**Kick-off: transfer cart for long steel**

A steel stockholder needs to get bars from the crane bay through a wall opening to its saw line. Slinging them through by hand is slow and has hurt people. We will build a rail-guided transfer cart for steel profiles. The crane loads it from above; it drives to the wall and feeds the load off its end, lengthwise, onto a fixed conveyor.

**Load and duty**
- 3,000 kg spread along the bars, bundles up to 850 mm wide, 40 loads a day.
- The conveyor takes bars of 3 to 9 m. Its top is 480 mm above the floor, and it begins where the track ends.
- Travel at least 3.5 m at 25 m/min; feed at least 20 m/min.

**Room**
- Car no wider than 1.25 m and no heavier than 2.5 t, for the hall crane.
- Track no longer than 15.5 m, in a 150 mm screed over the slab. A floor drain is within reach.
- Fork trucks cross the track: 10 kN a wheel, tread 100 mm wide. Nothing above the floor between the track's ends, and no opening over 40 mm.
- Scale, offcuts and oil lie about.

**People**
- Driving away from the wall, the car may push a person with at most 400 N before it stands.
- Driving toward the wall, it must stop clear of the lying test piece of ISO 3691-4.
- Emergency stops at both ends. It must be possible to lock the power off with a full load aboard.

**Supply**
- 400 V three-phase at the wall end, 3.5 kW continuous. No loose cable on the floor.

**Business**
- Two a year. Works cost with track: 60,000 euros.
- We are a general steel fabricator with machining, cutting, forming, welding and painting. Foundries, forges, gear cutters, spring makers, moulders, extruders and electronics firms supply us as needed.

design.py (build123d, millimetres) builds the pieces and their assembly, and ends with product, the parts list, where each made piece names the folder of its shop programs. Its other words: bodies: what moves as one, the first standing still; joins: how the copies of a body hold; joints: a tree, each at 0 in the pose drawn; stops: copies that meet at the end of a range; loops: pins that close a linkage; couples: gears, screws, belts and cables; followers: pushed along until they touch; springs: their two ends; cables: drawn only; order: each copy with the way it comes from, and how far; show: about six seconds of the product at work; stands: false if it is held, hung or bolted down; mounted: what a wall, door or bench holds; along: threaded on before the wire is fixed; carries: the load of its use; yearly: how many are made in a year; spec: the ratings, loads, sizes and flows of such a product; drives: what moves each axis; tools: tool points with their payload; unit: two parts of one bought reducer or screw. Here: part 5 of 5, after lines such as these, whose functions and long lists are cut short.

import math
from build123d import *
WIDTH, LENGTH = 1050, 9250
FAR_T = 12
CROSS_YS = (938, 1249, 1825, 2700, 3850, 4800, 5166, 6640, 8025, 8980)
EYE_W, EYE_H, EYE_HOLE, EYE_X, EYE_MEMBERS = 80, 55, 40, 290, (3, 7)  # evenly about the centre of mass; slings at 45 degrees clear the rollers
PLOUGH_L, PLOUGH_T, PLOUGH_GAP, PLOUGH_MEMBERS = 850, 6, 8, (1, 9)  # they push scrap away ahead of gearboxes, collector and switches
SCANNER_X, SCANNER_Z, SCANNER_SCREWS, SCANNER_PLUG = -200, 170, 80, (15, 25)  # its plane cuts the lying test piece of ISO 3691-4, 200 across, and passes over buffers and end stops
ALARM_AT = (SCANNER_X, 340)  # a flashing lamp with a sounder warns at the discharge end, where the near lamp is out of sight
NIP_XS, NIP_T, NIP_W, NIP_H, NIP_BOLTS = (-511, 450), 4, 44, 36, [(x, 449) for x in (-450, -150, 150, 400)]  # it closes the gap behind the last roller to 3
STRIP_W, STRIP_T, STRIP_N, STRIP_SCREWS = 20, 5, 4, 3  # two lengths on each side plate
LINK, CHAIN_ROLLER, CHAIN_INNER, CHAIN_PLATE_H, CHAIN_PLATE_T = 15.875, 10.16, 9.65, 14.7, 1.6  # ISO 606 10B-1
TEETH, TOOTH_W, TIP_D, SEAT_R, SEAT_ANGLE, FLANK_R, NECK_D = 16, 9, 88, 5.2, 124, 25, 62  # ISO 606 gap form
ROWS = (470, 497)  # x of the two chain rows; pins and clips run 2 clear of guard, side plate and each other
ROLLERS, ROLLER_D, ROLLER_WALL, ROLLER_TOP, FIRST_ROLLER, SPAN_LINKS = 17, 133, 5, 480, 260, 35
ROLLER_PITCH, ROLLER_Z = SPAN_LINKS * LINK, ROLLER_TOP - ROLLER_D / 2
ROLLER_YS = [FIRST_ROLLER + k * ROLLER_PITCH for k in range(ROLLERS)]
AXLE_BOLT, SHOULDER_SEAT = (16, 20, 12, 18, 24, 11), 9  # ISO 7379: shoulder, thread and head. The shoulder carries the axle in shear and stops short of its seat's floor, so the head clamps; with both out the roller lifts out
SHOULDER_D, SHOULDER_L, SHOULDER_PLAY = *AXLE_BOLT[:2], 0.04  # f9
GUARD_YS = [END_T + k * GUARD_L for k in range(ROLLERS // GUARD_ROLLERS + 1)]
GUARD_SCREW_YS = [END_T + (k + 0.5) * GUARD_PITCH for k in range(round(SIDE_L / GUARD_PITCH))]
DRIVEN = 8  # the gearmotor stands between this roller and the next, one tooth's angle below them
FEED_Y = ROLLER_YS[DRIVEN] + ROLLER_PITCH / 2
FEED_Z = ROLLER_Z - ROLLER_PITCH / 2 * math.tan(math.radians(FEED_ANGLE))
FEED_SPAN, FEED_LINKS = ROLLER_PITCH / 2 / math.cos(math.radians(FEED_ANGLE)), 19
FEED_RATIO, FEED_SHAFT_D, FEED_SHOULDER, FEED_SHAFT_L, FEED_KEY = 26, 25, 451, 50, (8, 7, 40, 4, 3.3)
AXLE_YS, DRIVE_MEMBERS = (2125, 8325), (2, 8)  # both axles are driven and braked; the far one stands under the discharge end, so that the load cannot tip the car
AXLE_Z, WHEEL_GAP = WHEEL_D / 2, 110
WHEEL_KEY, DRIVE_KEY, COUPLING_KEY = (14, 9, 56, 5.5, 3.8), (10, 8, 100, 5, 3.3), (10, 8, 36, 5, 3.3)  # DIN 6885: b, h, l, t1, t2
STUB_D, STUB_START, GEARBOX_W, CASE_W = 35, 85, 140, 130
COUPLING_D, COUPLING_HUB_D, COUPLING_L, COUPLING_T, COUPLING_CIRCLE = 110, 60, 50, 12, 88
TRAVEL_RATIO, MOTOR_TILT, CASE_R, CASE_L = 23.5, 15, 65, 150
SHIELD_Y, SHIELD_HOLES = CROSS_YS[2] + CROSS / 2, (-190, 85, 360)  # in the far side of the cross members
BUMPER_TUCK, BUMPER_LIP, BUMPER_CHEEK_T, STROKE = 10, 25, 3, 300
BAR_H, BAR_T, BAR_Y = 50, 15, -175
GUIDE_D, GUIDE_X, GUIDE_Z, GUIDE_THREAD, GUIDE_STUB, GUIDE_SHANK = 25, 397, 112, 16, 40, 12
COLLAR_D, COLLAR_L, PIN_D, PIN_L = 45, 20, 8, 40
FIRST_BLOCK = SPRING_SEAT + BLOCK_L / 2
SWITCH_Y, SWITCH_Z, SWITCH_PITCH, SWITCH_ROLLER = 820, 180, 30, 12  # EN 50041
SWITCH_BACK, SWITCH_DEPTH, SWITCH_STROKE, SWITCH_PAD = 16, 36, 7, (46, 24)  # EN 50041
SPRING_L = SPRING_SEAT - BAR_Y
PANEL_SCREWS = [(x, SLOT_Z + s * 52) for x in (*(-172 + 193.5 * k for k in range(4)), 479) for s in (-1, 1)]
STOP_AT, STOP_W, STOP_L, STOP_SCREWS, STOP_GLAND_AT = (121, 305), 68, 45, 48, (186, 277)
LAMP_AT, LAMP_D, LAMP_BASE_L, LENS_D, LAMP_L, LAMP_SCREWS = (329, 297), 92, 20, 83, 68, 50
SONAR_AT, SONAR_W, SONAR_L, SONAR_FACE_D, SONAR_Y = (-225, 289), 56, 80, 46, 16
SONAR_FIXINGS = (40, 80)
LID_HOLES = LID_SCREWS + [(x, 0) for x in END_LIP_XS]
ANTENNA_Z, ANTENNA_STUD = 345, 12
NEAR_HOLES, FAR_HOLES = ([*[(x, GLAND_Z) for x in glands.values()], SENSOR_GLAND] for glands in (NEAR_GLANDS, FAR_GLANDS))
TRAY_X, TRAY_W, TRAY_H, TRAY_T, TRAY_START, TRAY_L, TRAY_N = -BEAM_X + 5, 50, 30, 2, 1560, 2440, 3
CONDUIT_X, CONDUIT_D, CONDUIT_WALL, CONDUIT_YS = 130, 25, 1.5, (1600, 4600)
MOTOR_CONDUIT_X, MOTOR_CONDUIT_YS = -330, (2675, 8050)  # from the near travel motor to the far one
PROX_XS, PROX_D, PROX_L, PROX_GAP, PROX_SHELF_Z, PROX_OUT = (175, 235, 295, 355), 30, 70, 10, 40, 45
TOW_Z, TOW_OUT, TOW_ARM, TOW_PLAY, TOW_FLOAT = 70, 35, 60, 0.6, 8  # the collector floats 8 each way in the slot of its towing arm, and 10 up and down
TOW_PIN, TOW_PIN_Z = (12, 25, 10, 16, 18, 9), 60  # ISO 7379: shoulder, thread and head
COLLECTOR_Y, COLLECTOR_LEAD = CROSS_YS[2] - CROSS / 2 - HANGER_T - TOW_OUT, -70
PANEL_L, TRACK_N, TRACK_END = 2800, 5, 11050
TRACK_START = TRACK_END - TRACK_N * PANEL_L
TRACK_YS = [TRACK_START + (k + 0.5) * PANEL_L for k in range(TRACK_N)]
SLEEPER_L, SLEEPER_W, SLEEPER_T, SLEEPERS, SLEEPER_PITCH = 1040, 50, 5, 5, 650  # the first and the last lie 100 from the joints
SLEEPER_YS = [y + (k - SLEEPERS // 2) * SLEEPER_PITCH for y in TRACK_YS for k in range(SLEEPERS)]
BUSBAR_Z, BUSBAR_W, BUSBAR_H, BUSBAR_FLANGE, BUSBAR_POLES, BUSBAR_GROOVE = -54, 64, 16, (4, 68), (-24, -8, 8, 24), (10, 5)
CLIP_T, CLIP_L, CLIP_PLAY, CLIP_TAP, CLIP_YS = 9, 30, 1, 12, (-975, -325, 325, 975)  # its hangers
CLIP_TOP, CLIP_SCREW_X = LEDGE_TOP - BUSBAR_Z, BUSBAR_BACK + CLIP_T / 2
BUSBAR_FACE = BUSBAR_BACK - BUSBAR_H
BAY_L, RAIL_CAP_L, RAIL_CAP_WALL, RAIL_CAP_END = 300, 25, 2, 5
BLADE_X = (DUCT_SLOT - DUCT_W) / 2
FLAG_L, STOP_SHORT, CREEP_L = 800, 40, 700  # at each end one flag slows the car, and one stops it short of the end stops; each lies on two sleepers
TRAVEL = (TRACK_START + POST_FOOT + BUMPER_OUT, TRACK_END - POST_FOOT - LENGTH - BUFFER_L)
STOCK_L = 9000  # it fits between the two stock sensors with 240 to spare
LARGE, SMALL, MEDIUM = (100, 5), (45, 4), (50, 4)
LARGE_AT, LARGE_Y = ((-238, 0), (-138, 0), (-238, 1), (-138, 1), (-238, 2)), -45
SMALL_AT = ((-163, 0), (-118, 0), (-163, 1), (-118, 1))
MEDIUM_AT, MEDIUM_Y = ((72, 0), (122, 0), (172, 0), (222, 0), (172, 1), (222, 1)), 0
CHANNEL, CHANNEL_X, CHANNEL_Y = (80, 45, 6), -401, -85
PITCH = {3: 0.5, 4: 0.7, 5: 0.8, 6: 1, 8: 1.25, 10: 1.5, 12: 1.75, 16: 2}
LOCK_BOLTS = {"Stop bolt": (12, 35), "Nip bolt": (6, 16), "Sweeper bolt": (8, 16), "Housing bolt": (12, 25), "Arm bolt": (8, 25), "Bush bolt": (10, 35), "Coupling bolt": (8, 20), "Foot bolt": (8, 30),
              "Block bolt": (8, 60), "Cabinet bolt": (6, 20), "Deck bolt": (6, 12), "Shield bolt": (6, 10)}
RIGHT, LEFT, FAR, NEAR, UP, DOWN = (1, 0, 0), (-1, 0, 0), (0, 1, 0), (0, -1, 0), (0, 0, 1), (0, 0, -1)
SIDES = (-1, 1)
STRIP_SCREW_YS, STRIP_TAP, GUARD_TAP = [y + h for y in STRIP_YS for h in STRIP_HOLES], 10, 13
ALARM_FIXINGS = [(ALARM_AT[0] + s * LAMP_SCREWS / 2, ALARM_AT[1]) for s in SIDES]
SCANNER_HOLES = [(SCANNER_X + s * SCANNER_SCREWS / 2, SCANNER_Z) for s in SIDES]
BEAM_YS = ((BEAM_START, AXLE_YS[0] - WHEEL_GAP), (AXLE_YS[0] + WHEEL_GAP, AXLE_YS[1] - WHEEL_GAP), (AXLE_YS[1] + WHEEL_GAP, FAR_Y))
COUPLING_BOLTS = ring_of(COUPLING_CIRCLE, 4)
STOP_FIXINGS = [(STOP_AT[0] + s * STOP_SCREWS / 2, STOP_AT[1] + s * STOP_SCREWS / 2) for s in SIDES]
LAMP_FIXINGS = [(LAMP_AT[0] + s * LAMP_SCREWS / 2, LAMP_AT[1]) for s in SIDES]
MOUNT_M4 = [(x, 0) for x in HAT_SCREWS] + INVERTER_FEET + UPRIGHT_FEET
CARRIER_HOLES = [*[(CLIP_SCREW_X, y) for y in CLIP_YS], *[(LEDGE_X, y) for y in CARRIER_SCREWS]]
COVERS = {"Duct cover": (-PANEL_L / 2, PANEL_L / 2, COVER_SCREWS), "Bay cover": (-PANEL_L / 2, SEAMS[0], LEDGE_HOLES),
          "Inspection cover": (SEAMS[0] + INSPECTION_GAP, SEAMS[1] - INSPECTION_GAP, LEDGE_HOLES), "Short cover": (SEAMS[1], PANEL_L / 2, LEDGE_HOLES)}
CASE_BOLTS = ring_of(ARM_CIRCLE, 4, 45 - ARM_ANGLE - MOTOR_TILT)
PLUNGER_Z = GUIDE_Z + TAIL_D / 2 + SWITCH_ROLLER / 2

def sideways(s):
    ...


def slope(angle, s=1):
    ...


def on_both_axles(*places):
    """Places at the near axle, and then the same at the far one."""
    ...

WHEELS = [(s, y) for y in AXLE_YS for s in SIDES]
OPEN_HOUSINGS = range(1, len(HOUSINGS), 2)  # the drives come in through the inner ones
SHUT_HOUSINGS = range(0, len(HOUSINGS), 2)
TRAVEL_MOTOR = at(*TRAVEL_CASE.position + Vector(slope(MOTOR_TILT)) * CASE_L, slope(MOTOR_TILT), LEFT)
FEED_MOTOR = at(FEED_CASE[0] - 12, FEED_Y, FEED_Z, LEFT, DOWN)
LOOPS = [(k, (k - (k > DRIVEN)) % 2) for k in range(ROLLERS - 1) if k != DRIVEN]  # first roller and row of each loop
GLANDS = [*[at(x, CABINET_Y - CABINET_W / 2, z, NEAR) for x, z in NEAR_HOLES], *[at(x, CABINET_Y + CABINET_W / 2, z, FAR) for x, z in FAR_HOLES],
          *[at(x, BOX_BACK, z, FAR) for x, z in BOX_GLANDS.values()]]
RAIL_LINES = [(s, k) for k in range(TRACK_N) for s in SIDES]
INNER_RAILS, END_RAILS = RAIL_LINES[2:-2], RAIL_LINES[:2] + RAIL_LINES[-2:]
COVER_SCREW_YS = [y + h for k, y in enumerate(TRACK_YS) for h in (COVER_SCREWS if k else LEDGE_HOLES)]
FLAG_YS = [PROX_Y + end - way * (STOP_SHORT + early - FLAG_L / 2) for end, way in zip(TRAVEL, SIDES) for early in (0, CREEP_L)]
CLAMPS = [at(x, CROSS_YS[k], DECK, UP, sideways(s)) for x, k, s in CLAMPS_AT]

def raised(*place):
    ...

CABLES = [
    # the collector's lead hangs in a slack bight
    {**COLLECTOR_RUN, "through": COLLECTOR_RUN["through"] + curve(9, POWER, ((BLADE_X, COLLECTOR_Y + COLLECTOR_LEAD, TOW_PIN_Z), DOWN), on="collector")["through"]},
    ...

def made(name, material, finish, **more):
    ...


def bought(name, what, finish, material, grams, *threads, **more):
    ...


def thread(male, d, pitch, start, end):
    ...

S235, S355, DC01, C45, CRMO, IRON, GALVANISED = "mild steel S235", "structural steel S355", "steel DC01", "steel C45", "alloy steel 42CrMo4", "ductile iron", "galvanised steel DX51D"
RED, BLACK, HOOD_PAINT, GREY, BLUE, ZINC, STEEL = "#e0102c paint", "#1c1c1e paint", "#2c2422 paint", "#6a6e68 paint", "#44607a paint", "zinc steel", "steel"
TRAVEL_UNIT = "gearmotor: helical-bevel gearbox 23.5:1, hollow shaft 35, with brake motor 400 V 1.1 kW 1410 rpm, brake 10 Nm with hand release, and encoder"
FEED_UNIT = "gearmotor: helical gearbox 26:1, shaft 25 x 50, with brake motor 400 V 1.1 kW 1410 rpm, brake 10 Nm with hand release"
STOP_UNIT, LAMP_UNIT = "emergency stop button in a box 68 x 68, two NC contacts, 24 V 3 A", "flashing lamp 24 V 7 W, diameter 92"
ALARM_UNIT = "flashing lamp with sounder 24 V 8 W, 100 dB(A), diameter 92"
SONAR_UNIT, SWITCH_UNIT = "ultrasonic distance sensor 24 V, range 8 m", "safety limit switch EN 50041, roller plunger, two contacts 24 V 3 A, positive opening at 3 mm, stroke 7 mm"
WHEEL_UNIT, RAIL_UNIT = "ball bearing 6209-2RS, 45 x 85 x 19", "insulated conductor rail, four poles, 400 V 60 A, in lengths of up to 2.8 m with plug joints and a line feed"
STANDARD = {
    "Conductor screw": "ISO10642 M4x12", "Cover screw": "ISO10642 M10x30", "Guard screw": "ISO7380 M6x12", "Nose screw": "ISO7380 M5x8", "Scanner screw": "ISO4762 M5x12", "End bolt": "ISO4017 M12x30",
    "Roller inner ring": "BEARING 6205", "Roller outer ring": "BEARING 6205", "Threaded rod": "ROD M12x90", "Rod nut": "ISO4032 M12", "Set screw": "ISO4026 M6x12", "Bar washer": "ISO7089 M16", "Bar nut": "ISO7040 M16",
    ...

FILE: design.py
PIECES = {name: entry for piece in [
    *[made(name, S355, RED) for name in ("Near left side", "Far left side", "Near right side", "Far right side", "Near beam", "Middle beam", "Far beam", "Cross member", "Cheek", "Lifting eye")],
    *[made(name, S235, RED) for name in ("Near end", "Far end", "Beam cap", "Beam plug", "Guide plate", "Motor shelf", "Torque lug", "Corner tab", "Photocell tab", "Cable tray", "Conduit", "Top strip", "Motor bed", "Torque arm")],
    *[made(name, S235, RED) for name in ("Near guard", "Guard", "Far guard", "Near apron", "Far apron", "Shaft shield", "Nip guard", "Scanner pocket", "Sweeper seat", "Floor plough", "Motor conduit", "Chain floor", "Sensor tab", "Cabinet lip")],
    *[made(name, DC01, RED) for name in ("Nose cover", "Control panel", "Control box", "Cabinet", "Cabinet end", "Cabinet front", "Cabinet lid")],
    *[made(name, S355, STEEL) for name in ("Rail", "End rail")],
    *[made(name, S235, "#7d7560 paint") for name in ("Sleeper", "Check rail", "Fishplate", "Duct", "Duct side", "Ledge", "Station flag", "End stop", "Stop gusset", "Duct end", "Supply end", "Rail carrier")],
    *[made(name, S355, "#7d7560 paint") for name in COVERS],
    made("Rail sweeper", S235, GREY), made("Wheel", IRON, STEEL), made("Bearing housing", IRON, BLACK),
    *[made(name, CRMO, STEEL) for name in ("Gearbox shaft", "Coupled shaft")],
    *[made(name, C45, STEEL) for name in ("Wheel spacer", "End washer", "Roller axle", "Motor sprocket")],
    *[made(name, S355, BLACK) for name in ("Cross flange", "Cross tube", "Roller tube", "Roller hub")], made("Sprocket hub", C45, BLACK),
    *[made(name, S235, HOOD_PAINT) for name in ("Bumper hood", "Bumper cheek", "Bumper bar", "Buffer ram", "Ram pad")],
    made("Guide rod", "hardened shaft steel", STEEL, threads=[thread(True, GUIDE_THREAD, 2, (0, 0, -GUIDE_SHANK), (0, 0, -GUIDE_STUB))]), made("Bumper spring", "spring steel", "blackened steel"),
    *[made(name, S235, ZINC) for name in ("Stop collar", "Guide block", "Switch pad", "Sensor bracket", "Collector hanger", "Switch hanger", "Switch shelf", "Breaker bracket")],
    made("Mounting plate", GALVANISED, ZINC), made("Lid gasket", "foam", "black foam"), made("Signal board", "FR4", "green plastic"),
    made("Name plate", "aluminium 5052-H32", "white paint"), made("Label", "acrylic", "white plastic"), made("Stop label", "acrylic", "#f0dc40 plastic", folder="label"),
    *[{name: {"bought": what, **({"finish": ZINC} if what.startswith(("ISO7380", "ISO10642")) else {})}} for name, what in STANDARD.items()], {"Panel gland": {"bought": "GLAND M12", "finish": "light grey plastic"}}, {"Strip screw": {"bought": "ISO10642 M4x12", "finish": RED}},
    *[bought(name, f"serrated flange bolt DIN 6921 M{d}x{length}, class 8.8", ZINC, "bolt steel 23MnB4", round(0.0062 * d * d * (length + 2.6 * d)), thread(True, d, PITCH[d], (0, 0, 0), (0, 0, -length)))
      for name, (d, length) in LOCK_BOLTS.items()],
    bought("Conductor rail", RAIL_UNIT, "#3c7a48 plastic", "PVC", 4900), bought("Short conductor rail", RAIL_UNIT, "#3c7a48 plastic", "PVC", 4375), bought("Line feed", RAIL_UNIT, "dark grey plastic", "PVC", 250),
    bought("Rail cap", "insulating end cap, a clip for the conductor rail", "black plastic", "PA6", 20),
    bought("Conductor hanger", "hanger clip for the conductor rail, with an insert M4", "black plastic", "PA6", 28, thread(False, 4, 0.7, (CLIP_T / 2, CLIP_TOP, 0), (CLIP_T / 2, CLIP_TOP - CLIP_TAP, 0))),
    bought("Earth stud", "weld stud M6 x 12 with ring terminal, toothed washer and nut", "copper", S235, 7),
    bought("Scanner", "safety laser scanner 24 V, range 3 m, four fields chosen by two pairs of inputs, two-channel output", "#e0c020 paint", "aluminium", 700, *[thread(False, 5, 0.8, (x - SCANNER_X, 0, 0), (x - SCANNER_X, 0, 10)) for x, _ in SCANNER_HOLES]),
    bought("Antenna", "radio antenna with a sealed stud M16x1.5", "black plastic", "PC", 40, thread(True, 16, 1.5, (0, 0, 0), (0, 0, -ANTENNA_STUD))),
    bought("Filter fan", "filter fan 24 V 3 W, 25 m3/h, IP54, for a cut-out 92 x 92", "grey plastic", "PC-ABS V0", 200), bought("Outlet filter", "outlet grille with filter mat, IP54, for a cut-out 92 x 92", "grey plastic", "PC-ABS V0", 90),
    bought("Axle shim", "shim washer DIN 988 17 x 24 x 1", STEEL, "steel", 1.8),
    bought("Axle bolt", f"shoulder screw ISO 7379 {SHOULDER_D}x{SHOULDER_L}, M12, with a locking patch", "blackened steel", CRMO, 82, thread(True, AXLE_BOLT[2], PITCH[12], (0, 0, 0), (0, 0, -AXLE_BOLT[3]))),
    bought("Rebound buffer", "polyurethane ring buffer 25 x 40 x 40, 80 Shore A, 39 J", "black rubber", "TPU", 37), bought("Rebound washer", "washer DIN 1441 26 x 40 x 4", ZINC, "steel", 23),
    bought("Collar pin", f"spring pin ISO 8752 {PIN_D}x{PIN_L}", "blackened steel", "spring steel", 9),
    bought("Grommet", "cable grommet 4 x 10 for 3 mm sheet", "black rubber", "rubber", 0.7), bought("Cable clamp", "rubber-lined cable clamp, 4 to 8", ZINC, "steel", 6),
    bought("Tie mount", "self-adhesive cable tie mount 19 x 19 with tie", "black plastic", "PA6", 1), bought("Lid spacer", "spacer ring 5.3 x 8 x 2", ZINC, "steel", 0.4),
    bought("Collector", "current collector trolley, four poles with twin shoes, 400 V 40 A", "dark grey plastic", "PA6", 1500, thread(False, TOW_PIN[2], 1.5, (BLADE_X, 0, TOW_PIN_Z), (BLADE_X, 0, TOW_PIN_Z - TOW_PIN[3] - 4))),
    bought("Collector bolt", "shoulder screw ISO 7379 12x25, M10", "blackened steel", CRMO, 48, thread(True, TOW_PIN[2], 1.5, (0, 0, 0), (0, 0, -TOW_PIN[3]))),
    bought("Buffer", "cellular buffer 80 x 80 with stud M12, 350 J", "black rubber", "rubber", 400, thread(True, 12, 1.75, (0, 0, 0), (0, 0, -FAR_T))),
    *[bought(name, f"parallel key DIN 6885 A {key[0]}x{key[1]}x{key[2]}", STEEL, C45, round(key[0] * key[1] * key[2] * 0.0075))
      for name, key in (("Wheel key", WHEEL_KEY), ("Gearbox key", DRIVE_KEY), ("Coupling key", COUPLING_KEY), ("Sprocket key", FEED_KEY))],
    bought("Wheel inner ring", WHEEL_UNIT, STEEL, "bearing steel 100Cr6", 130), bought("Wheel outer ring", WHEEL_UNIT, STEEL, "bearing steel 100Cr6", 290),
    *[bought(name, what, "blackened steel", "spring steel", grams, flexible=True)
      for name, what, grams in (("Housing circlip", "circlip DIN 472 85x3", 25), ("Shaft circlip", "circlip DIN 471 45x1.75", 8), ("Axle circlip", "circlip DIN 471 25x1.2", 2))],
    bought("Lock washer", "wedge-lock washer pair M12", ZINC, "steel", 2.3), bought("Toothed washer", "toothed lock washer DIN 6797 A 5.3", ZINC, "spring steel", 0.2),
    bought("End cap", "sealing cap 85 x 10", "black rubber", "rubber NBR", 50), bought("Shaft seal", "radial shaft seal 45 x 85 x 10", "black rubber", "rubber NBR", 55),
    bought("Rubber bush", "rubber-metal bush 10 x 25 x 24", "black rubber", "steel", 40),
    bought("Coupling", "crowned gear coupling half, bore 35, 600 Nm, end float 2 each way", "blackened steel", C45, 1500, *[thread(False, 8, 1.25, (x, y, 0), (x, y, COUPLING_T)) for x, y in COUPLING_BOLTS]),
    bought("Travel gear case", TRAVEL_UNIT, BLUE, "cast iron", 13000, *[thread(False, 8, 1.25, (x, y, CASE_W / 2), (x, y, CASE_W / 2 - 16)) for x, y in CASE_BOLTS]),
    bought("Feed gear case", FEED_UNIT, BLUE, "cast iron", 10000),
    bought("Travel hollow shaft", TRAVEL_UNIT, STEEL, "steel", 3100), bought("Feed output shaft", FEED_UNIT, STEEL, "steel", 2200), bought("Travel encoder", TRAVEL_UNIT, "black plastic", "aluminium", 300),
    *[bought(f"{drive} {part}", unit, finish, material, grams) for drive, unit in (("Travel", TRAVEL_UNIT), ("Feed", FEED_UNIT))
      for part, finish, material, grams in (("stator", BLUE, "aluminium", 9900), ("rotor", STEEL, "steel", 4950), ("brake", "blackened steel", "steel", 3500), ("fan cowl", BLUE, "steel", 540))],
    *[bought(name, f"roller chain ISO 606 10B-1, {2 * links + TEETH} links", "blackened steel", "steel", round((2 * links + TEETH) * LINK * 0.95)) for name, links in (("Chain", SPAN_LINKS), ("Motor chain", FEED_LINKS))],
    bought("Reflector", "self-adhesive reflector, diameter 18", "#b8f0a0 plastic", "acrylic", 1), bought("Guide bush", "linear ball bearing KH2540-PP, 25 x 35 x 40, sealed", STEEL, "bearing steel 100Cr6", 66),
    bought("Bumper switch", SWITCH_UNIT, "#d8b818 paint", "zinc", 260), bought("Switch plunger", SWITCH_UNIT, STEEL, "steel", 25),
    bought("Stop box", STOP_UNIT, "#8c8c88 plastic", "PC", 90, *[thread(False, 4, 0.7, (x - STOP_AT[0], z - STOP_AT[1], 0), (x - STOP_AT[0], z - STOP_AT[1], 12)) for x, z in STOP_FIXINGS]),
    bought("Stop box lid", STOP_UNIT, "#f4e050 plastic", "PC", 60), bought("Stop mushroom", STOP_UNIT, "#c01810 plastic", "PA6", 15),
    bought("Reset button", "push button 22 mm, one NO contact, 24 V", "black plastic", "PA6", 30, thread(True, 22, 1, (0, 0, 0), (0, 0, -14))),
    bought("Isolator handle", "padlockable rotary handle with a 6 mm shaft", "#c01810 plastic", "PA6", 60), bought("Breaker flap", "sealed window with a hinged flap, for six modules", "clear", "PC", 70),
    bought("Button nut", "lock nut M22x1", "black plastic", "PA6", 2, thread(False, 22, 1, (0, 0, 0), (0, 0, 5))),
    bought("Gland nut", "gland lock nut M16x1.5", "grey plastic", "PA6", 2, thread(False, 16, 1.5, (0, 0, 0), (0, 0, 5))),
    bought("Motor gland", "EMC cable gland M20x1.5, for screened cables of 7 to 13", "nickel", "brass", 45, thread(True, 20, 1.5, (0, 0, 0), (0, 0, -8))),
    bought("Motor gland nut", "gland lock nut M20x1.5, with teeth that cut through the paint", "nickel", "brass", 7, thread(False, 20, 1.5, (0, 0, 0), (0, 0, 4))),
    bought("Switch nut", "sensor lock nut M30x1.5", "nickel", "brass", 17, thread(False, PROX_D, 1.5, (0, 0, 0), (0, 0, 5))),
    bought("Travel switch", "inductive proximity switch M30, flush, 24 V, range 15 mm", "nickel", "brass", 130, thread(True, PROX_D, 1.5, (0, 0, 8), (0, 0, PROX_L - 12))),
    bought("Lamp base", LAMP_UNIT, "#a01818 plastic", "PC", 160, *[thread(False, 4, 0.7, (x - LAMP_AT[0], 0, 0), (x - LAMP_AT[0], 0, 12)) for x, _ in LAMP_FIXINGS]),
    bought("Lamp lens", LAMP_UNIT, "#c8280a plastic", "PC", 50),
    bought("Alarm base", ALARM_UNIT, "#a01818 plastic", "PC", 190, *[thread(False, 4, 0.7, (x - ALARM_AT[0], 0, 0), (x - ALARM_AT[0], 0, 12)) for x, _ in ALARM_FIXINGS]),
    bought("Alarm lens", ALARM_UNIT, "#c8280a plastic", "PC", 50),
    bought("Distance sensor", SONAR_UNIT, "#6c5c48 plastic", "PBT", 330, *[thread(False, 5, 0.8, (0, -SONAR_W / 2, SONAR_Y - y), (0, 10 - SONAR_W / 2, SONAR_Y - y)) for y in SONAR_FIXINGS]),
    bought("Sensor face", SONAR_UNIT, "white plastic", "epoxy", 10),
    bought("Photocell", "photoelectric sensor 24 V with background suppression, range 1 m", "black plastic", "PBT", 20),
    bought("Stock sensor", "photoelectric sensor strip 24 V for roller gaps, 950 long, beams at 10, background suppression at 400, IP67, with test input and dirt alarm", "black plastic", "aluminium", 750),
    bought("Splitter", "sensor splitter box 24 V, four M12 sockets", "#d8b818 plastic", "PBT", 150),
    bought("Conduit bush", "end bush for steel conduit 25", "black rubber", "rubber", 2),
    bought("Plate spacer", "spacer sleeve 6.4 x 15 x 8", ZINC, "steel", 9), bought("Earth lug", "ring terminal M5", "tin", "copper", 0.5),
    bought("Top-hat rail", "top-hat rail EN 60715 35 x 7.5, 540 long", ZINC, "steel", 187), bought("Breaker rail", "top-hat rail EN 60715 35 x 7.5, 230 long", ZINC, "steel", 80),
    bought("Inverter", "frequency inverter 400 V 2.2 kW 5.6 A with brake chopper, brake output and safe torque off", "#34383c plastic", "PC-ABS V0", 1500),
    bought("Braking resistor", "braking resistor 200 ohm 200 W in an aluminium case, with thermostat", "aluminium", "aluminium", 500),
    *[bought(name, what, finish, "PC-ABS V0", grams) for name, what, finish, grams in (
        ("Radio receiver", "radio control receiver 24 V with a two-channel stop output", "black plastic", 180), ("PLC", "compact PLC 24 V, 14 inputs, 10 outputs", "#4c5860 plastic", 420),
        ("Safety relay", "programmable safety relay 24 V, 28 inputs, two encoder inputs for safe speed and direction, four two-channel outputs, four field outputs, test outputs", "#e8c818 plastic", 520),
        ("Power supply", "power supply 400 V to 24 V 5 A", "aluminium", 620), ("Terminals", "terminal blocks 400 V 32 A with earth terminal", "grey plastic", 110), ("Isolator", "main switch, three poles, 400 V 25 A", "dark grey plastic", 220),
        ("Control breaker", "circuit breaker, three poles, 400 V 2 A", "white plastic", 330), ("Drive breaker", "circuit breaker, three poles, 400 V 10 A", "white plastic", 330),
        ("Contactor", "contactor 400 V 12 A with mirror contact, coil 24 V", "#585c60 plastic", 480),
        ("Brake contactor", "brake contactor with varistor, two poles 220 V DC 1 A and a force-guided feedback contact, coil 24 V", "#e8c818 plastic", 170))],
    *[bought(name, f"square steel tube {w} x {w} x {t}", finish, S355, round(4 * (w - t) * t * 0.96 * STOCK_L * 0.00785), prop=True)
      for name, (w, t), finish in (("Large tube", LARGE, "#b08c40 paint"), ("Small tube", SMALL, "#a8803c paint"), ("Medium tube", MEDIUM, "#3c3e38 paint"))],
    bought("Channel bar", "steel channel UPN 80", "#585c58 paint", S355, round(8.64 * STOCK_L), prop=True),
] for name, entry in piece.items()}


# ================================================================ joins and order of assembly
def n(name, *numbers):
    """Names of copies: n("Cheek", 1, 2)."""
    return [f"{name}-{k}" for k in numbers or (1,)]


def every(name, count):
    return n(name, *range(1, count + 1))


def run(name, k, size):
    """The k-th run of size copies, counted from 0."""
    return n(name, *range(k * size + 1, (k + 1) * size + 1))


def put(copies, way=None, travel=0):
    """One move from way, or two moves, both given from the place outward."""
    if isinstance(travel, tuple):
        return {"put": copies, "path": [list(way), list(travel)]}
    return {"put": copies, "from": list(way), "travel": travel} if way else {"put": copies}


def group(name, steps, way, travel):
    return [{"group": name, "steps": steps}, put(["@" + name], way, travel)]


def joined(how, first, second):
    """Each copy of first to each copy of second."""
    return [[a, b, how] for a in first for b in second]


def paired(how, first, second):
    return [[a, b, how] for a, b in zip(first, second)]


def copies_in(steps):
    return [c for step in steps for c in (copies_in(step["steps"]) if "steps" in step else step["put"]) if c[0] != "@"]


RAIL_NAMES = n("End rail", 1, 2) + every("Rail", len(INNER_RAILS)) + n("End rail", 3, 4)
BUSBAR_NAMES = n("Short conductor rail") + every("Conductor rail", TRACK_N - 2) + n("Short conductor rail", 2)
SHAFT_NAMES = [f"{name}-{k}" for k in (1, 2) for name in ("Gearbox shaft", "Coupled shaft")]
NEAR_SIDES, FAR_SIDES = (n(f"{half} left side") + n(f"{half} right side") for half in ("Near", "Far"))
GUARD_NAMES = n("Near guard") + every("Guard", len(GUARD_YS) - 2) + n("Far guard")
GEAR_NAMES = [f"{name}-1" for name in ("Radio receiver", "PLC", "Safety relay", "Power supply", "Terminals")] + every("Contactor", 2) + every("Brake contactor", 2)
FRONT_NAMES = [f"{name}-1" for name in ("Isolator", "Control breaker", "Drive breaker")]
TRAVEL_PARTS = ("gear case", "hollow shaft", "stator", "rotor", "brake", "fan cowl", "encoder")
FEED_NAMES = [f"Feed {part}-1" for part in ("gear case", "output shaft", "stator", "rotor", "brake", "fan cowl")]
STOCK = {"stack": every("Large tube", len(LARGE_AT)) + every("Small tube", len(SMALL_AT)), "bundle": every("Medium tube", len(MEDIUM_AT)), "channel": n("Channel bar")}
BEAM_NAMES = ("Near beam", "Middle beam", "Far beam")
beam_at = lambda y: next(name for name, (a, b) in zip(BEAM_NAMES, BEAM_YS) if a < y < b)
crossed = lambda a, b: n("Cross member", *[k + 1 for k, y in enumerate(CROSS_YS) if a < y <= b])

JOINS = [
    # track: fillet welds; the lengths are welded to each other on site, which lines them up and bonds them to earth
    *[j for k in range(TRACK_N) for j in joined("weld", run("Sleeper", k, SLEEPERS), RAIL_NAMES[2 * k:2 * k + 2] + run("Check rail", k, 2) + n("Duct", k + 1) + n("Duct side", k + 1))],
    *paired("weld", every("Ledge", TRACK_N) + every("Duct", TRACK_N), every("Duct side", TRACK_N) * 2), *paired("weld", every("Stop gusset", 8), n("End stop", 1, 1, 2, 2, 3, 3, 4, 4)),
    *[j for name in ("Duct", "Duct side") for j in paired("weld", every(name, TRACK_N), every(name, TRACK_N)[1:])],
    *[j for rails in (RAIL_NAMES, RAIL_NAMES[2:]) for j in paired("weld", every("Fishplate", 2 * TRACK_N - 2), rails)],
    *[[f"Station flag-{f + 1}", f"Sleeper-{k + 1}", "weld"] for f, y in enumerate(FLAG_YS) for k, sleeper in enumerate(SLEEPER_YS) if abs(sleeper - y) < FLAG_L / 2],
    *[j for k in range(TRACK_N) for j in joined("clamp", run("Conductor hanger", k, len(CLIP_YS)), [BUSBAR_NAMES[k]])], *paired("clamp", every("Rail cap", 2), every("Short conductor rail", 2)),
    *joined("weld", n("Duct end"), n("Duct") + n("Duct side")), *joined("weld", n("Supply end"), n("Duct", TRACK_N) + n("Duct side", TRACK_N)),
    # frame: MAG fillet welds
    *[j for w in range(4) for name in BEAM_NAMES[w // 2:w // 2 + 2] for j in joined("weld", run("Cheek", w, 2), n(name, w % 2 + 1))],
    *[j for w in range(4) for j in joined("weld", run("Sweeper seat", w, 2), run("Cheek", w, 2))], *paired("weld", every("Floor plough", 2), n("Cross member", *[k + 1 for k in PLOUGH_MEMBERS])),
    *[j for k, y in enumerate(CROSS_YS) for j in joined("weld", n("Cross member", k + 1), every(beam_at(y), 2))],
    *[j for k, sides in enumerate((NEAR_SIDES, FAR_SIDES)) for name in BEAM_NAMES[k:k + 2] for j in paired("weld", sides, every(name, 2))],
    *paired("weld", NEAR_SIDES, FAR_SIDES), *paired("weld", NEAR_SIDES + FAR_SIDES, n("Cheek", 1, 3, 5, 7)),
    *joined("weld", n("Near end"), NEAR_SIDES), *joined("weld", n("Far end"), FAR_SIDES), *joined("weld", n("Far end"), every("Far beam", 2)),
    *paired("weld", every("Beam cap", 2) + every("Guide plate", 2), every("Near beam", 2) * 2), *paired("weld", every("Lifting eye", 4), n("Cross member", *[k + 1 for k in EYE_MEMBERS for _ in SIDES])),
    *paired("weld", every("Beam plug", 8), [f"{BEAM_NAMES[k]}-{side}" for side in (1, 2) for k in (0, 1, 1, 2)]),
    *joined("weld", n("Motor shelf"), n("Cross member", 6, 7)), *paired("weld", every("Torque lug", 2), n("Cross member", *[k + 1 for k in DRIVE_MEMBERS])),
    *paired("weld", every("Photocell tab", 2), [NEAR_SIDES[1], FAR_SIDES[1]]), ["Corner tab-1", "Near end-1", "weld"],
    ["Control box-1", "Near end-1", "weld"], ["Scanner pocket-1", "Far end-1", "weld"], *joined("weld", n("Conduit"), crossed(*CONDUIT_YS)), *joined("weld", n("Motor conduit"), crossed(*MOTOR_CONDUIT_YS)),
    *paired("weld", n("Cable tray", 1, 1, 2, 3, 3), [f"{BEAM_NAMES[k]}-1" for k in (0, 1, 1, 1, 2)]),
    *paired("weld", n("Near apron") * 2 + n("Far apron") * 2, [f"{BEAM_NAMES[k]}-2" for k in (0, 1, 1, 2)]),
    *paired("weld", n("Chain floor", 1, 2, 2, 3, 3), [f"{BEAM_NAMES[k]}-2" for k in (0, 0, 1, 1, 2)]), *paired("weld", every("Chain floor", 3), [NEAR_SIDES[1]] * 2 + [FAR_SIDES[1]]),
    *paired("weld", every("Sensor tab", 4), n("Near end") * 2 + n("Far end") * 2),
    # wheel sets and drives
    *paired("press", every("Wheel", 4), SHAFT_NAMES),
    *paired("press", every("Wheel inner ring", 8), [c for c in SHAFT_NAMES for _ in SIDES]),
    *paired("press", every("End cap", 4) + every("Shaft seal", 4), n("Bearing housing", *[k + 1 for k in (*SHUT_HOUSINGS, *OPEN_HOUSINGS)])),
    *paired("press", every("Rubber bush", 2), every("Torque arm", 2)), *paired("weld", every("Cross flange", 4), n("Cross tube", 1, 1, 2, 2)), ["Switch shelf-1", "Switch hanger-1", "weld"],
    # rollers
    *paired("weld", every("Roller hub", ROLLERS) + every("Sprocket hub", ROLLERS), every("Roller tube", ROLLERS) * 2),
    *paired("press", every("Roller outer ring", 2 * ROLLERS), [f"{name}-{k + 1}" for k in range(ROLLERS) for name in ("Roller hub", "Sprocket hub")]),
    # bumper
    *joined("weld", every("Bumper cheek", 2), n("Bumper hood")), *joined("weld", every("Buffer ram", 2), n("Bumper hood") + n("Bumper bar")),
    *paired("weld", every("Bumper cheek", 2) + every("Ram pad", 2), every("Buffer ram", 2) * 2), ["Reflector-1", "Bumper hood-1", "glue"],
    *paired("press", every("Guide bush", 4), every("Guide block", 4)), *paired("press", every("Collar pin", 2) * 2, every("Guide rod", 2) + every("Stop collar", 2)),
    # control end and cabinet
    *joined("glue", n("Name plate") + n("Label", 3), n("Near end")), *joined("glue", n("Label", 1, 2) + n("Stop label"), n("Control panel")), *joined("press", every("Standoff", 4), n("Control box")),
    *paired("press", every("Conduit bush", 4), n("Conduit") * 2 + n("Motor conduit") * 2), ["Tie mount-1", "Far right side-1", "glue"],
    *joined("weld", n("Cabinet end") + n("Cabinet front"), n("Cabinet")), *paired("press", every("Clinch nut", 9), n("Cabinet") * 6 + n("Mounting plate") + n("Near apron") + n("Far apron")),
    *joined("press", every("Small clinch nut", len(MOUNT_M4)), n("Mounting plate")), *paired("weld", every("Earth stud", 3), n("Duct", TRACK_N) + n("Cabinet") + n("Cabinet lid")),
    *joined("weld", every("Cabinet lip", 2), n("Cabinet")), *paired("weld", every("Cabinet lip", 2), n("Cabinet front") + n("Cabinet end")), *joined("glue", n("Lid gasket"), n("Cabinet") + every("Cabinet lip", 2)),
    *joined("snap", GEAR_NAMES, n("Top-hat rail")), *joined("snap", FRONT_NAMES, n("Breaker rail")), *joined("snap", n("Filter fan") + n("Outlet filter"), n("Cabinet")),
    # stock
    *paired("rests", n("Large tube", 3, 4, 5) + every("Small tube", 4) + n("Medium tube", 5, 6), n("Large tube", 1, 2, 3, 4, 4) + n("Small tube", 1, 2) + n("Medium tube", 3, 4)),
]


def track_steps(k):
    """The last length also has the earth stud."""
    return group(f"track length {k + 1}", [
        put(run("Sleeper", k, SLEEPERS)), put(RAIL_NAMES[2 * k:2 * k + 2], UP, 100), put(run("Check rail", k, 2), UP, 100), put(n("Duct", k + 1), UP, 150),
        *([put(n("Earth stud"), (20, 0, 0), (0, 0, 100))] if k == TRACK_N - 1 else []), put(n("Duct side", k + 1), UP, 150), put(n("Ledge", k + 1), UP, 100)], UP, 200)


def conductor_steps(k):
    """A length of conductor rail is pushed through its hangers under its carrier; then it is lowered with them into the duct, where it plugs into the last."""
    screws, last = run("Conductor screw", k, len(CARRIER_HOLES)), k == TRACK_N - 1
    return [*group(f"conductor length {k + 1}", [put(n("Rail carrier", k + 1)), put(run("Conductor hanger", k, len(CLIP_YS)), DOWN, 20), put(screws[:len(CLIP_YS)], UP, 20),
                                                 put([BUSBAR_NAMES[k], *n("Line feed") * last], FAR, PANEL_L), *[put(n("Rail cap", 2), FAR, 40)] * last], UP, 150), put(screws[len(CLIP_YS):], UP, 40)]


# all that follows the welding goes in from above, and comes out the same way once the track is cast in; the collector is lowered into the near bay and slid along the rail
TRACK_STEPS = [
    *[step for k in range(TRACK_N) for step in track_steps(k)], *[put(n("Fishplate", *range(k + 1, 2 * TRACK_N - 1, 2)), sideways(s), 30) for k, s in enumerate(SIDES)], put(every("Station flag", 4), UP, 100),
    put(n("Duct end"), NEAR, 20), put(n("Supply end"), FAR, 20), put(n("Gland", len(GLANDS) + 1), (0, -30, 0), (0, 0, 100)),
    *[step for k in range(TRACK_N) for step in conductor_steps(k)], *[put(n("Duct cover", k), UP, 30) for k in range(1, TRACK_N)],
    put(n("Collector"), (0, TRACK_START + BAY_L / 2 - COLLECTOR_LEAD / 2 - COLLECTOR_Y, 0), (0, 0, 150)), {"put": n("Rail cap"), "path": [[0, -40, 0], [-12, 0, 0], [0, 0, 120]]},
    *[put(n(name), UP, 30) for name in ("Bay cover", "Inspection cover", "Short cover")], put(every("Cover screw", len(COVER_SCREW_YS)), UP, 40)]


def girder_steps(k, s):
    """The three beams of one side, joined by the cheeks."""
    return [put([f"{name}-{k + 1}" for name in BEAM_NAMES]), put(run("Beam plug", k, 4), UP, 170), put(n("Cheek", 2 * k + 1, 2 * k + 5), sideways(s), 40), put(n("Cheek", 2 * k + 2, 2 * k + 6), sideways(-s), 40),
            put(n("Sweeper seat", *[4 * axle + 2 * k + end for axle in (0, 1) for end in (1, 2)]), DOWN, 80), put(n("Beam cap", k + 1), NEAR, 30), put(n("Guide plate", k + 1), sideways(-s), 40)]


FRAME_STEPS = [
    *girder_steps(0, -1), put(every("Cross member", len(CROSS_YS)), RIGHT, 100), *group("right girder", girder_steps(1, 1), RIGHT, 100),
    *[put([side], way, 50) for sides in (NEAR_SIDES, FAR_SIDES) for side, way in zip(sides, (LEFT, RIGHT))],
    *group("far end", [put(n("Far end")), put(n("Scanner pocket"), NEAR, 20)], FAR, 80), *group("control end", [put(n("Near end")), put(n("Control box"), FAR, 50)], NEAR, 150),
    put(every("Lifting eye", 4), UP, 300), put(n("Motor shelf"), DOWN, 200), put(every("Floor plough", 2), DOWN, 100), put(every("Torque lug", 2), UP, 400), put(every("Chain floor", 3), UP, 300), put(n("Corner tab") + every("Photocell tab", 2), UP, 60),
    *[put(n("Cable tray", k + 1), UP, 300) for k in range(TRAY_N)], put(n("Conduit") + n("Motor conduit"), UP, 300), put(every("Sensor tab", 4), UP, 120),
    *[step for k, name in enumerate(("Near apron", "Far apron")) for step in group(name.lower(), [put(n(name)), put(n("Clinch nut", 8 + k), RIGHT, 20)], UP, 300)]]


def wheel_steps(w):
    s = WHEELS[w][0]
    steps = group(f"wheel {w + 1}", [put([SHAFT_NAMES[w]]), put(n("Wheel key", w + 1), UP, 20), put(n("Wheel", w + 1), sideways(s), 110),
                                     put(n("Wheel spacer", 2 * w + 1), sideways(s), 40), put(n("Wheel spacer", 2 * w + 2), sideways(-s), 260)], DOWN, 200)
    for h, way in ((2 * w, sideways(s)), (2 * w + 1, sideways(-s))):
        far = 250 if h in OPEN_HOUSINGS else 60
        steps += [put(n("Bearing housing", h + 1), way, far), put(run("Housing bolt", h, 3), way, 50), put(n("Wheel inner ring", h + 1) + n("Wheel outer ring", h + 1), way, far), put(n("Housing circlip", h + 1), way, far)]
        closing = ("Shaft circlip", "Shaft seal") if h in OPEN_HOUSINGS else ("End washer", "Lock washer", "End bolt", "End cap")
        steps += [put(n(name, (OPEN_HOUSINGS if h in OPEN_HOUSINGS else SHUT_HOUSINGS).index(h) + 1), way, far) for name in closing]
    for end, way in ((2 * w, NEAR), (2 * w + 1, FAR)):
        steps += [put(n("Rail sweeper", end + 1), DOWN, 100), put(run("Sweeper bolt", end, 2), way, 30)]
    return steps


def travel_steps(k):
    """The drive of the near (0) or far (1) axle."""
    one = lambda name: n(name, k + 1)
    arm = group(f"torque arm {k + 1}", [put(one("Torque arm")), put(one("Rubber bush"), RIGHT, 40)], RIGHT, 30)
    return [
        put(one("Gearbox key"), UP, 20),
        *group(f"travel gearmotor {k + 1}", [put([f"Travel {part}-{k + 1}" for part in TRAVEL_PARTS]), *arm, put(run("Arm bolt", k, 4), RIGHT, 40)], (200, 0, 0), (0, 0, 550)),
        put(one("Bush bolt"), RIGHT, 60), put(run("Coupling key", k, 2), UP, 20), put(n("Coupling", 2 * k + 1), RIGHT, 70), put(n("Coupling", 2 * k + 2), LEFT, 70),
        *group(f"cross shaft {k + 1}", [put(one("Cross tube")), put(n("Cross flange", 2 * k + 1), LEFT, 20), put(n("Cross flange", 2 * k + 2), RIGHT, 20)], DOWN, 200),
        *[put(n("Coupling bolt", *[8 * k + 4 * end + b for b in pair]), (-40 * s, 0, 0), (0, 0, out)) for end, s in enumerate(SIDES) for pair, out in (((1, 4), 450), ((2, 3), -150))],
        put(one("Shaft shield"), (0, 400, 0), (0, 0, -300)), put(run("Shield bolt", k, len(SHIELD_HOLES)), FAR, 30)]


FEED_STEPS = [
    put(every("Threaded rod", 4), UP, 120), put(run("Rod nut", 0, 4), UP, 100), put(run("Rod nut", 1, 4), UP, 100),
    *group("roller gearmotor", [put(n("Motor bed")), put(FEED_NAMES, UP, 50), put(every("Foot bolt", 4), UP, 50), put(n("Sprocket key"), UP, 20), put(n("Motor sprocket"), RIGHT, 60), put(n("Set screw"), UP, 30)], UP, 350),
    put(run("Rod nut", 2, 4), UP, 60), put(n("Nose cover"), UP, 230), put(every("Nose screw", 2), LEFT, 20)]


def block_steps(k, way, travel):
    s = SIDES[k // 2]
    return [*group(f"guide block {k + 1}", [put(n("Guide block", k + 1)), put(n("Guide bush", k + 1), FAR, 50)], way or sideways(-s), travel), put(run("Block bolt", k, 2), sideways(-s), 80)]


BUMPER_STEPS = [
    *block_steps(0, None, 60), *block_steps(2, None, 60), put(n("Buffer", 3, 4), NEAR, 30),
    *group("bumper", [put(n("Bumper hood")), put(every("Buffer ram", 2), FAR, 320), put(every("Ram pad", 2), FAR, 20), put(n("Bumper bar"), DOWN, 100),
                      put(n("Bumper cheek", 1), LEFT, 20), put(n("Bumper cheek", 2), RIGHT, 20), put(n("Reflector"), NEAR, 20),
                      put(every("Guide rod", 2), FAR, 320), put(every("Bar washer", 2), (0, -35, 0), (0, 0, -90)), put(every("Bar nut", 2), (0, -35, 0), (0, 0, -90)), put(every("Bumper spring", 2), FAR, 1100)], NEAR, 850),
    put(every("Rebound washer", 2), FAR, 460), put(every("Rebound buffer", 2), FAR, 460),
    put(every("Stop collar", 2), FAR, 420), put(n("Collar pin", 1), RIGHT, 60), put(n("Collar pin", 2), LEFT, 60), *block_steps(1, FAR, 120), *block_steps(3, FAR, 120),
    *[step for k, s in enumerate(SIDES) for step in (put(n("Switch pad", k + 1), sideways(-s), 30), put(n("Bumper switch", k + 1) + n("Switch plunger", k + 1), UP, 400), put(run("Switch screw", k, 2), sideways(-s), 70))]]
NEAR_N, CABINET_N = len(NEAR_HOLES), len(NEAR_HOLES) + len(FAR_HOLES)


def gland_steps(first, last, way, nut_travel=(0, 0, 150)):
    numbers = range(first + 1, last + 1)
    return [put(n("Gland", *numbers), way, 20), put(n("Gland nut", *numbers), Vector(way) * -40, nut_travel)]


ELECTRIC_STEPS = [
    *group("cabinet", [put(n("Cabinet")), put(every("Clinch nut", 6), DOWN, 20), put(n("Cabinet front"), LEFT, 20), put(n("Cabinet end"), RIGHT, 20), put(every("Cabinet lip", 2), UP, 20),
                       *gland_steps(0, NEAR_N, NEAR), *gland_steps(NEAR_N, CABINET_N, FAR), put(every("Motor gland", 2), FAR, 20), put(every("Motor gland nut", 2), (0, -40, 0), (0, 0, 150)),
                       put(n("Earth stud", 2), (0, -30, 0), (0, 0, 80)), put(n("Antenna"), NEAR, 20), put(n("Gland nut", len(GLANDS) + 1), (0, 40, 0), (0, 0, 80))], UP, 300),
    put(every("Plate spacer", 4), UP, 170),
    *group("mounting plate", [put(n("Mounting plate")), put(n("Clinch nut", 7) + every("Small clinch nut", len(MOUNT_M4)), DOWN, 20), put(n("Top-hat rail"), UP, 20), put(every("Inverter", 2), UP, 20),
                              put(every("Top-hat screw", 3) + every("Inverter screw", 4), UP, 150), put(n("Earth lug"), UP, 20), put(n("Toothed washer"), UP, 20), put(n("Earth screw"), UP, 20), put(GEAR_NAMES, UP, 30),
                              put(n("Breaker bracket"), UP, 20), put(every("Breaker screw", 2), UP, 150), put(n("Breaker rail"), LEFT, 20), put(n("Top-hat screw", 4, 5), LEFT, 20), put(FRONT_NAMES, LEFT, 30)], (20, 0, 0), (0, 0, 300)),
    put(n("Isolator handle") + n("Breaker flap"), LEFT, 50), put(every("Front screw", 4), LEFT, 40),
    put(every("Cabinet bolt", 4), UP, 170), put(n("Filter fan"), NEAR, 45), put(n("Outlet filter"), FAR, 25), put(n("Lid gasket"), UP, 130), put(every("Lid spacer", len(LID_HOLES)), UP, 130),
    *group("lid", [put(n("Cabinet lid")), put(n("Earth stud", 3), DOWN, 30)], UP, 150), put(every("Lid screw", len(LID_HOLES)), UP, 30),
    put(n("Braking resistor"), UP, 300), put(n("Conduit bush", 1, 3), NEAR, 20), put(n("Conduit bush", 2, 4), FAR, 20),
    put(n("Collector hanger"), NEAR, 150),
    *group("travel switches", [put(n("Switch hanger")), put(n("Switch shelf"), NEAR, 20), *group("switch 1", [put(n("Travel switch", 1)), put(n("Switch nut", 1), UP, 50)], UP, 60), *group("switch 2", [put(n("Travel switch", 2)), put(n("Switch nut", 2), UP, 50)], UP, 60),
                               *group("switch 3", [put(n("Travel switch", 3)), put(n("Switch nut", 3), UP, 50)], UP, 60), *group("switch 4", [put(n("Travel switch", 4)), put(n("Switch nut", 4), UP, 50)], UP, 60),
                               put(run("Switch nut", 1, 4), DOWN, 40), put(n("Splitter"), NEAR, 30), put(every("Splitter screw", 2), NEAR, 40)], UP, 520),
    put(every("Cable clamp", len(CLAMPS)), UP, 300), put(every("Deck bolt", 6 + len(CLAMPS)), UP, 30), put(every("Grommet", 2), LEFT, 20), put(n("Tie mount"), LEFT, 30),
    put(n("Stop box", 2, 3) + n("Stop box lid", 2, 3) + n("Stop mushroom", 2, 3), FAR, 20), put(every("Stop box screw", 4), NEAR, 30), put(n("Panel gland", 2, 3, 4), FAR, 20),
    put(n("Alarm base") + n("Alarm lens"), FAR, 20), put(every("Alarm screw", 2), NEAR, 30), put(n("Panel gland", 5), NEAR, 20),
    put(n("Scanner"), FAR, 90), put(every("Scanner screw", 2), NEAR, 30), put(every("Photocell", 2), UP, 40), put(every("Photocell screw", 4), UP, 40),
    put(every("Standoff", 4), FAR, 20), *gland_steps(CABINET_N, len(GLANDS), FAR, (0, -70, 0)), put(n("Signal board"), NEAR, 110), put(every("Board screw", 4), NEAR, 110),
    *group("distance sensor", [put(n("Sensor bracket")), put(n("Distance sensor") + n("Sensor face"), UP, 20), put(every("Sensor screw", 2), DOWN, 20)], UP, 320), put(every("Bracket screw", 2), NEAR, 30), put(every("Bracket nut", 2), FAR, 20),

    *group("control panel", [put(n("Control panel")), put(n("Stop box") + n("Stop box lid") + n("Stop mushroom"), NEAR, 20), put(n("Lamp base") + n("Lamp lens"), NEAR, 20), put(every("Device screw", 4), FAR, 20),
                             put(n("Panel gland") + n("Reset button"), NEAR, 60), put(n("Panel gland nut") + n("Button nut"), FAR, 60), put(n("Label", 1, 2) + n("Stop label"), NEAR, 20)], NEAR, 80),
    put(every("Panel screw", len(PANEL_SCREWS)), NEAR, 20), put(n("Name plate") + n("Label", 3), NEAR, 20)]


def roller_steps(k):
    ends = [step for j, way in ((2 * k + 1, LEFT), (2 * k + 2, RIGHT)) for step in (put(n("Roller inner ring", j) + n("Roller outer ring", j), way, 30), put(n("Axle circlip", j), way, 15))]
    return group(f"roller {k + 1}", [put(n("Roller tube", k + 1)), put(n("Roller hub", k + 1), LEFT, 30), put(n("Sprocket hub", k + 1), RIGHT, 30), put(n("Roller axle", k + 1), LEFT, 1040), *ends], UP, 200)


CAR_STEPS = [
    *FRAME_STEPS, *[step for w in range(4) for step in wheel_steps(w)], *travel_steps(0), *travel_steps(1), *FEED_STEPS, *BUMPER_STEPS, *ELECTRIC_STEPS,
    *[step for k in range(ROLLERS) for step in (*roller_steps(k), put(n("Axle shim", k + 1), UP, 130), put(n("Axle bolt", 2 * k + 1), LEFT, 50), put(n("Axle bolt", 2 * k + 2), RIGHT, 50))],
    {"put": every("Chain", len(LOOPS)) + every("Motor chain", 2), "in_place": "opened"},
    put(GUARD_NAMES, UP, 170), put(every("Guard screw", len(GUARD_SCREW_YS) + 1), UP, 20), put(n("Nip guard"), UP, 80),
    put(every("Stock sensor", 2), UP, 120), put(every("Stock sensor screw", 4), UP, 120), put(every("Nip bolt", len(NIP_BOLTS)) + n("Buffer", 1, 2), FAR, 30),
    *[put(n("Top strip", k + 1), UP, 20) for k in range(STRIP_N)], put(every("Strip screw", len(STRIP_SCREW_YS)), UP, 20)]
ORDER = [*TRACK_STEPS,
         *group("car", CAR_STEPS, UP, 300), put(n("Collector bolt"), UP, 500),  # the crane sets it on the rails, and the towing pin goes in between two rollers
         *[step for k in range(4) for step in group(f"end stop {k + 1}", [put(n("End stop", k + 1)), put(run("Stop gusset", k, 2), UP, 200)], UP, 50)],
         put(every("Stop bolt", 8), UP, 220), *[put([c], UP, 150) for bars in STOCK.values() for c in bars]]


# ================================================================ bodies and joints
def axle_body(k):
    counts = {"Gearbox shaft": 1, "Coupled shaft": 1, "Wheel": 2, "Wheel key": 2, "Wheel spacer": 4, "Wheel inner ring": 4, "End washer": 2, "Lock washer": 2, "End bolt": 2, "Shaft circlip": 2,
              "Gearbox key": 1, "Travel hollow shaft": 1, "Coupling key": 2, "Coupling": 2, "Cross flange": 2, "Cross tube": 1, "Coupling bolt": 8}
    return [c for name, count in counts.items() for c in run(name, k, count)]


AXLES, ROTORS = ("drive axle", "far axle"), ("travel rotor", "far rotor")
MOVING = {
    **{name: axle_body(k) for k, name in enumerate(AXLES)}, **{name: n("Travel rotor", k + 1) for k, name in enumerate(ROTORS)}, "collector": n("Collector") + n("Collector bolt"),
    "feed shaft": ["Feed output shaft-1", "Sprocket key-1", "Motor sprocket-1", "Set screw-1"], "feed rotor": n("Feed rotor"),
    **{f"roller {k + 1}": [*n("Roller tube", k + 1), *n("Roller hub", k + 1), *n("Sprocket hub", k + 1), *run("Roller outer ring", k, 2)] for k in range(ROLLERS)},
    "bumper": ["Bumper hood-1", "Bumper bar-1", "Reflector-1", *[c for name in ("Bumper cheek", "Buffer ram", "Ram pad", "Guide rod", "Bar washer", "Bar nut", "Rebound washer", "Rebound buffer", "Stop collar", "Collar pin") for c in every(name, 2)]],
    "left plunger": n("Switch plunger", 1), "right plunger": n("Switch plunger", 2), **STOCK}


def hinge(name, place, axis=LEFT, moves=None):
    return {"name": name, "type": "hinge", "on": "car", "moves": moves or name, "at": raised(place), "axis": list(axis)}


def slide(name, on, moves, place, axis, span, **more):
    return {"name": name, "type": "slide", "on": on, "moves": moves, "at": raised(place), "axis": list(axis), "range": list(span), **more}


def chained(follows, drive, chain):
    """Rollers are counted from 1; 0 is the gearmotor."""
    return {"follows": f"roller {follows}", "drive": f"roller {drive}" if drive else "rollers", "between": [f"Sprocket hub-{follows}", f"Sprocket hub-{drive}" if drive else "Motor sprocket-1"], "belt": chain, "ratio": 1}


def fed(turns):
    return {"rollers": 360 * turns, **{name: math.pi * ROLLER_D * turns for name in STOCK}}


PAYLOAD, DRAW_TURNS, FEED_TURNS = 3000, 0.4, 5
product = {
    "name": "Rail-guided steel profile transfer cart",
    "yearly": 2,
    "pieces": PIECES,
    "bodies": {"track": n("Sleeper"), "car": [c for c in copies_in(CAR_STEPS) if not any(c in body for body in MOVING.values())], **MOVING},
    "joins": JOINS,
    "joints": [
        slide("travel", "track", "car", (0, sum(AXLE_YS) / 2, 0), FAR, TRAVEL, lifts_off=True),
        slide("collector", "track", "collector", (BUSBAR_FACE, COLLECTOR_Y, BUSBAR_Z), FAR, TRAVEL),
        *[hinge(name, (0, y, AXLE_Z)) for name, y in zip(AXLES, AXLE_YS)], *[hinge(name, place.position, slope(MOTOR_TILT)) for name, place in zip(ROTORS, on_both_axles(TRAVEL_MOTOR))],
        hinge("rollers", (ROWS[0], FEED_Y, FEED_Z), moves="feed shaft"), hinge("feed rotor", FEED_MOTOR.position),
        *[hinge(f"roller {k + 1}", (0, y, ROLLER_Z)) for k, y in enumerate(ROLLER_YS)],
        slide("bumper", "car", "bumper", (0, FIRST_BLOCK, GUIDE_Z), FAR, (0, STROKE)),
        *[slide(f"{side} plunger", "car", f"{side} plunger", (s * GUIDE_X, SWITCH_Y, PLUNGER_Z), UP, (0, SWITCH_STROKE)) for side, s in zip(("left", "right"), SIDES)],
        *[slide(name, "car", name, (x, LENGTH / 2, ROLLER_TOP), FAR, (0, LENGTH), loose=True) for name, x in zip(STOCK, (LARGE_AT[0][0], MEDIUM_AT[1][0], CHANNEL_X))]],
    "stops": [{"joint": "travel", "at": TRAVEL[0], "between": ["Bumper hood-1", "End stop-1"]}, {"joint": "travel", "at": TRAVEL[1], "between": ["Buffer-1", "End stop-3"]},
              {"joint": "bumper", "at": 0, "between": ["Rebound washer-1", "Guide block-1"]}, {"joint": "bumper", "at": STROKE, "between": ["Stop collar-1", "Guide block-2"]}],
    "loops": [{"between": ["car", "collector"], "type": "slot", "at": raised(BLADE_X, COLLECTOR_Y, TOW_Z), "axis": list(UP), "along": list(RIGHT)}],
    "couples": [
        # each cross shaft and its two gear couplings turn as one body with their wheels
        *[{"follows": name, "drive": "travel", "between": [f"Wheel-{w + 1}", next(c for c, (s, k) in zip(RAIL_NAMES, RAIL_LINES) if s == WHEELS[w][0] and abs(TRACK_YS[k] - WHEELS[w][1]) < PANEL_L / 2)], "friction": True}
          for name, w in zip(AXLES, (0, 2))],
        *[{"follows": rotor, "drive": axle, "ratio": TRAVEL_RATIO, "between": [f"Travel rotor-{k}", f"Travel hollow shaft-{k}"], "unit": True} for k, rotor, axle in zip((1, 2), ROTORS, AXLES)],
        {"follows": "feed rotor", "drive": "rollers", "ratio": FEED_RATIO, "between": ["Feed rotor-1", "Feed output shaft-1"], "unit": True},
        chained(DRIVEN + 1, 0, "Motor chain-1"), chained(DRIVEN + 2, 0, "Motor chain-2"),
        *[chained(k, k + 1, f"Chain-{k}") for k in range(DRIVEN, 0, -1)], *[chained(k + 1, k, f"Chain-{k - 1}") for k in range(DRIVEN + 2, ROLLERS)]],
    "followers": [{"joint": f"{side} plunger", "between": [f"Switch plunger-{k}", f"Guide rod-{k}"], "toward": -1} for k, side in ((1, "left"), (2, "right"))],
    "springs": [{"copy": f"Bumper spring-{k + 1}", "from": ["car", raised(s * GUIDE_X, BAR_Y + SPRING_L, GUIDE_Z)], "to": ["bumper", raised(s * GUIDE_X, BAR_Y, GUIDE_Z)]} for k, s in enumerate(SIDES)],
    # travel: two like motors on one inverter, of which the near one is named; each gives 7.4 N m x 23.5 x 0.95 on wheels of 80 radius, 2,065 N; the loaded car asks 1,800 N to start at 0.2 m/s2
    # with all four wheels braked it stops within 175 on dry rails, and within 215 on oily ones (friction 0.1) with 6 m bars at either end, switch travel and 0.1 s of delay included;
    # the bumper is free for 230 before the lamp, and meets the buffers at 240
    # rollers: 7.4 N m x 26 x 0.95; the rated load asks 136 N m to start at 0.3 m/s2. The inverters allow one and a half times the rating
    "drives": [{"joint": "travel", "by": ["Travel stator-1", "Travel rotor-1"], "rated": 4100, "peak": 6100, "speed": 500, "brake": True},
               {"joint": "rollers", "by": ["Feed stator-1", "Feed rotor-1"], "rated": 180, "peak": 270, "speed": 325, "brake": True}],
    "tools": [{"on": f"Roller axle-{DRIVEN + 1}", "at": raised(0, ROLLER_YS[DRIVEN], ROLLER_TOP), "payload_kg": PAYLOAD}],
    "carries": [{"on": every("Roller tube", ROLLERS), "newtons": round(PAYLOAD * 9.81)}],
    "cables": CABLES,
    "order": ORDER,
    "show": [{"move": fed(DRAW_TURNS), "seconds": 0.6}, {"move": {"travel": -900}, "seconds": 1}, {"move": {"bumper": 200}, "seconds": 0.4}, {"move": {"bumper": 0}, "seconds": 0.4}, {"move": {"travel": TRAVEL[1] - 50}, "seconds": 2},
             {"move": fed(FEED_TURNS), "seconds": 2.2}],
    "stands": False,
    "mounted": every("Sleeper", len(SLEEPER_YS)),  # cast into the floor
    "spec": {"grams": 3_000_000, "volts": 400, "watts": 3500},
}
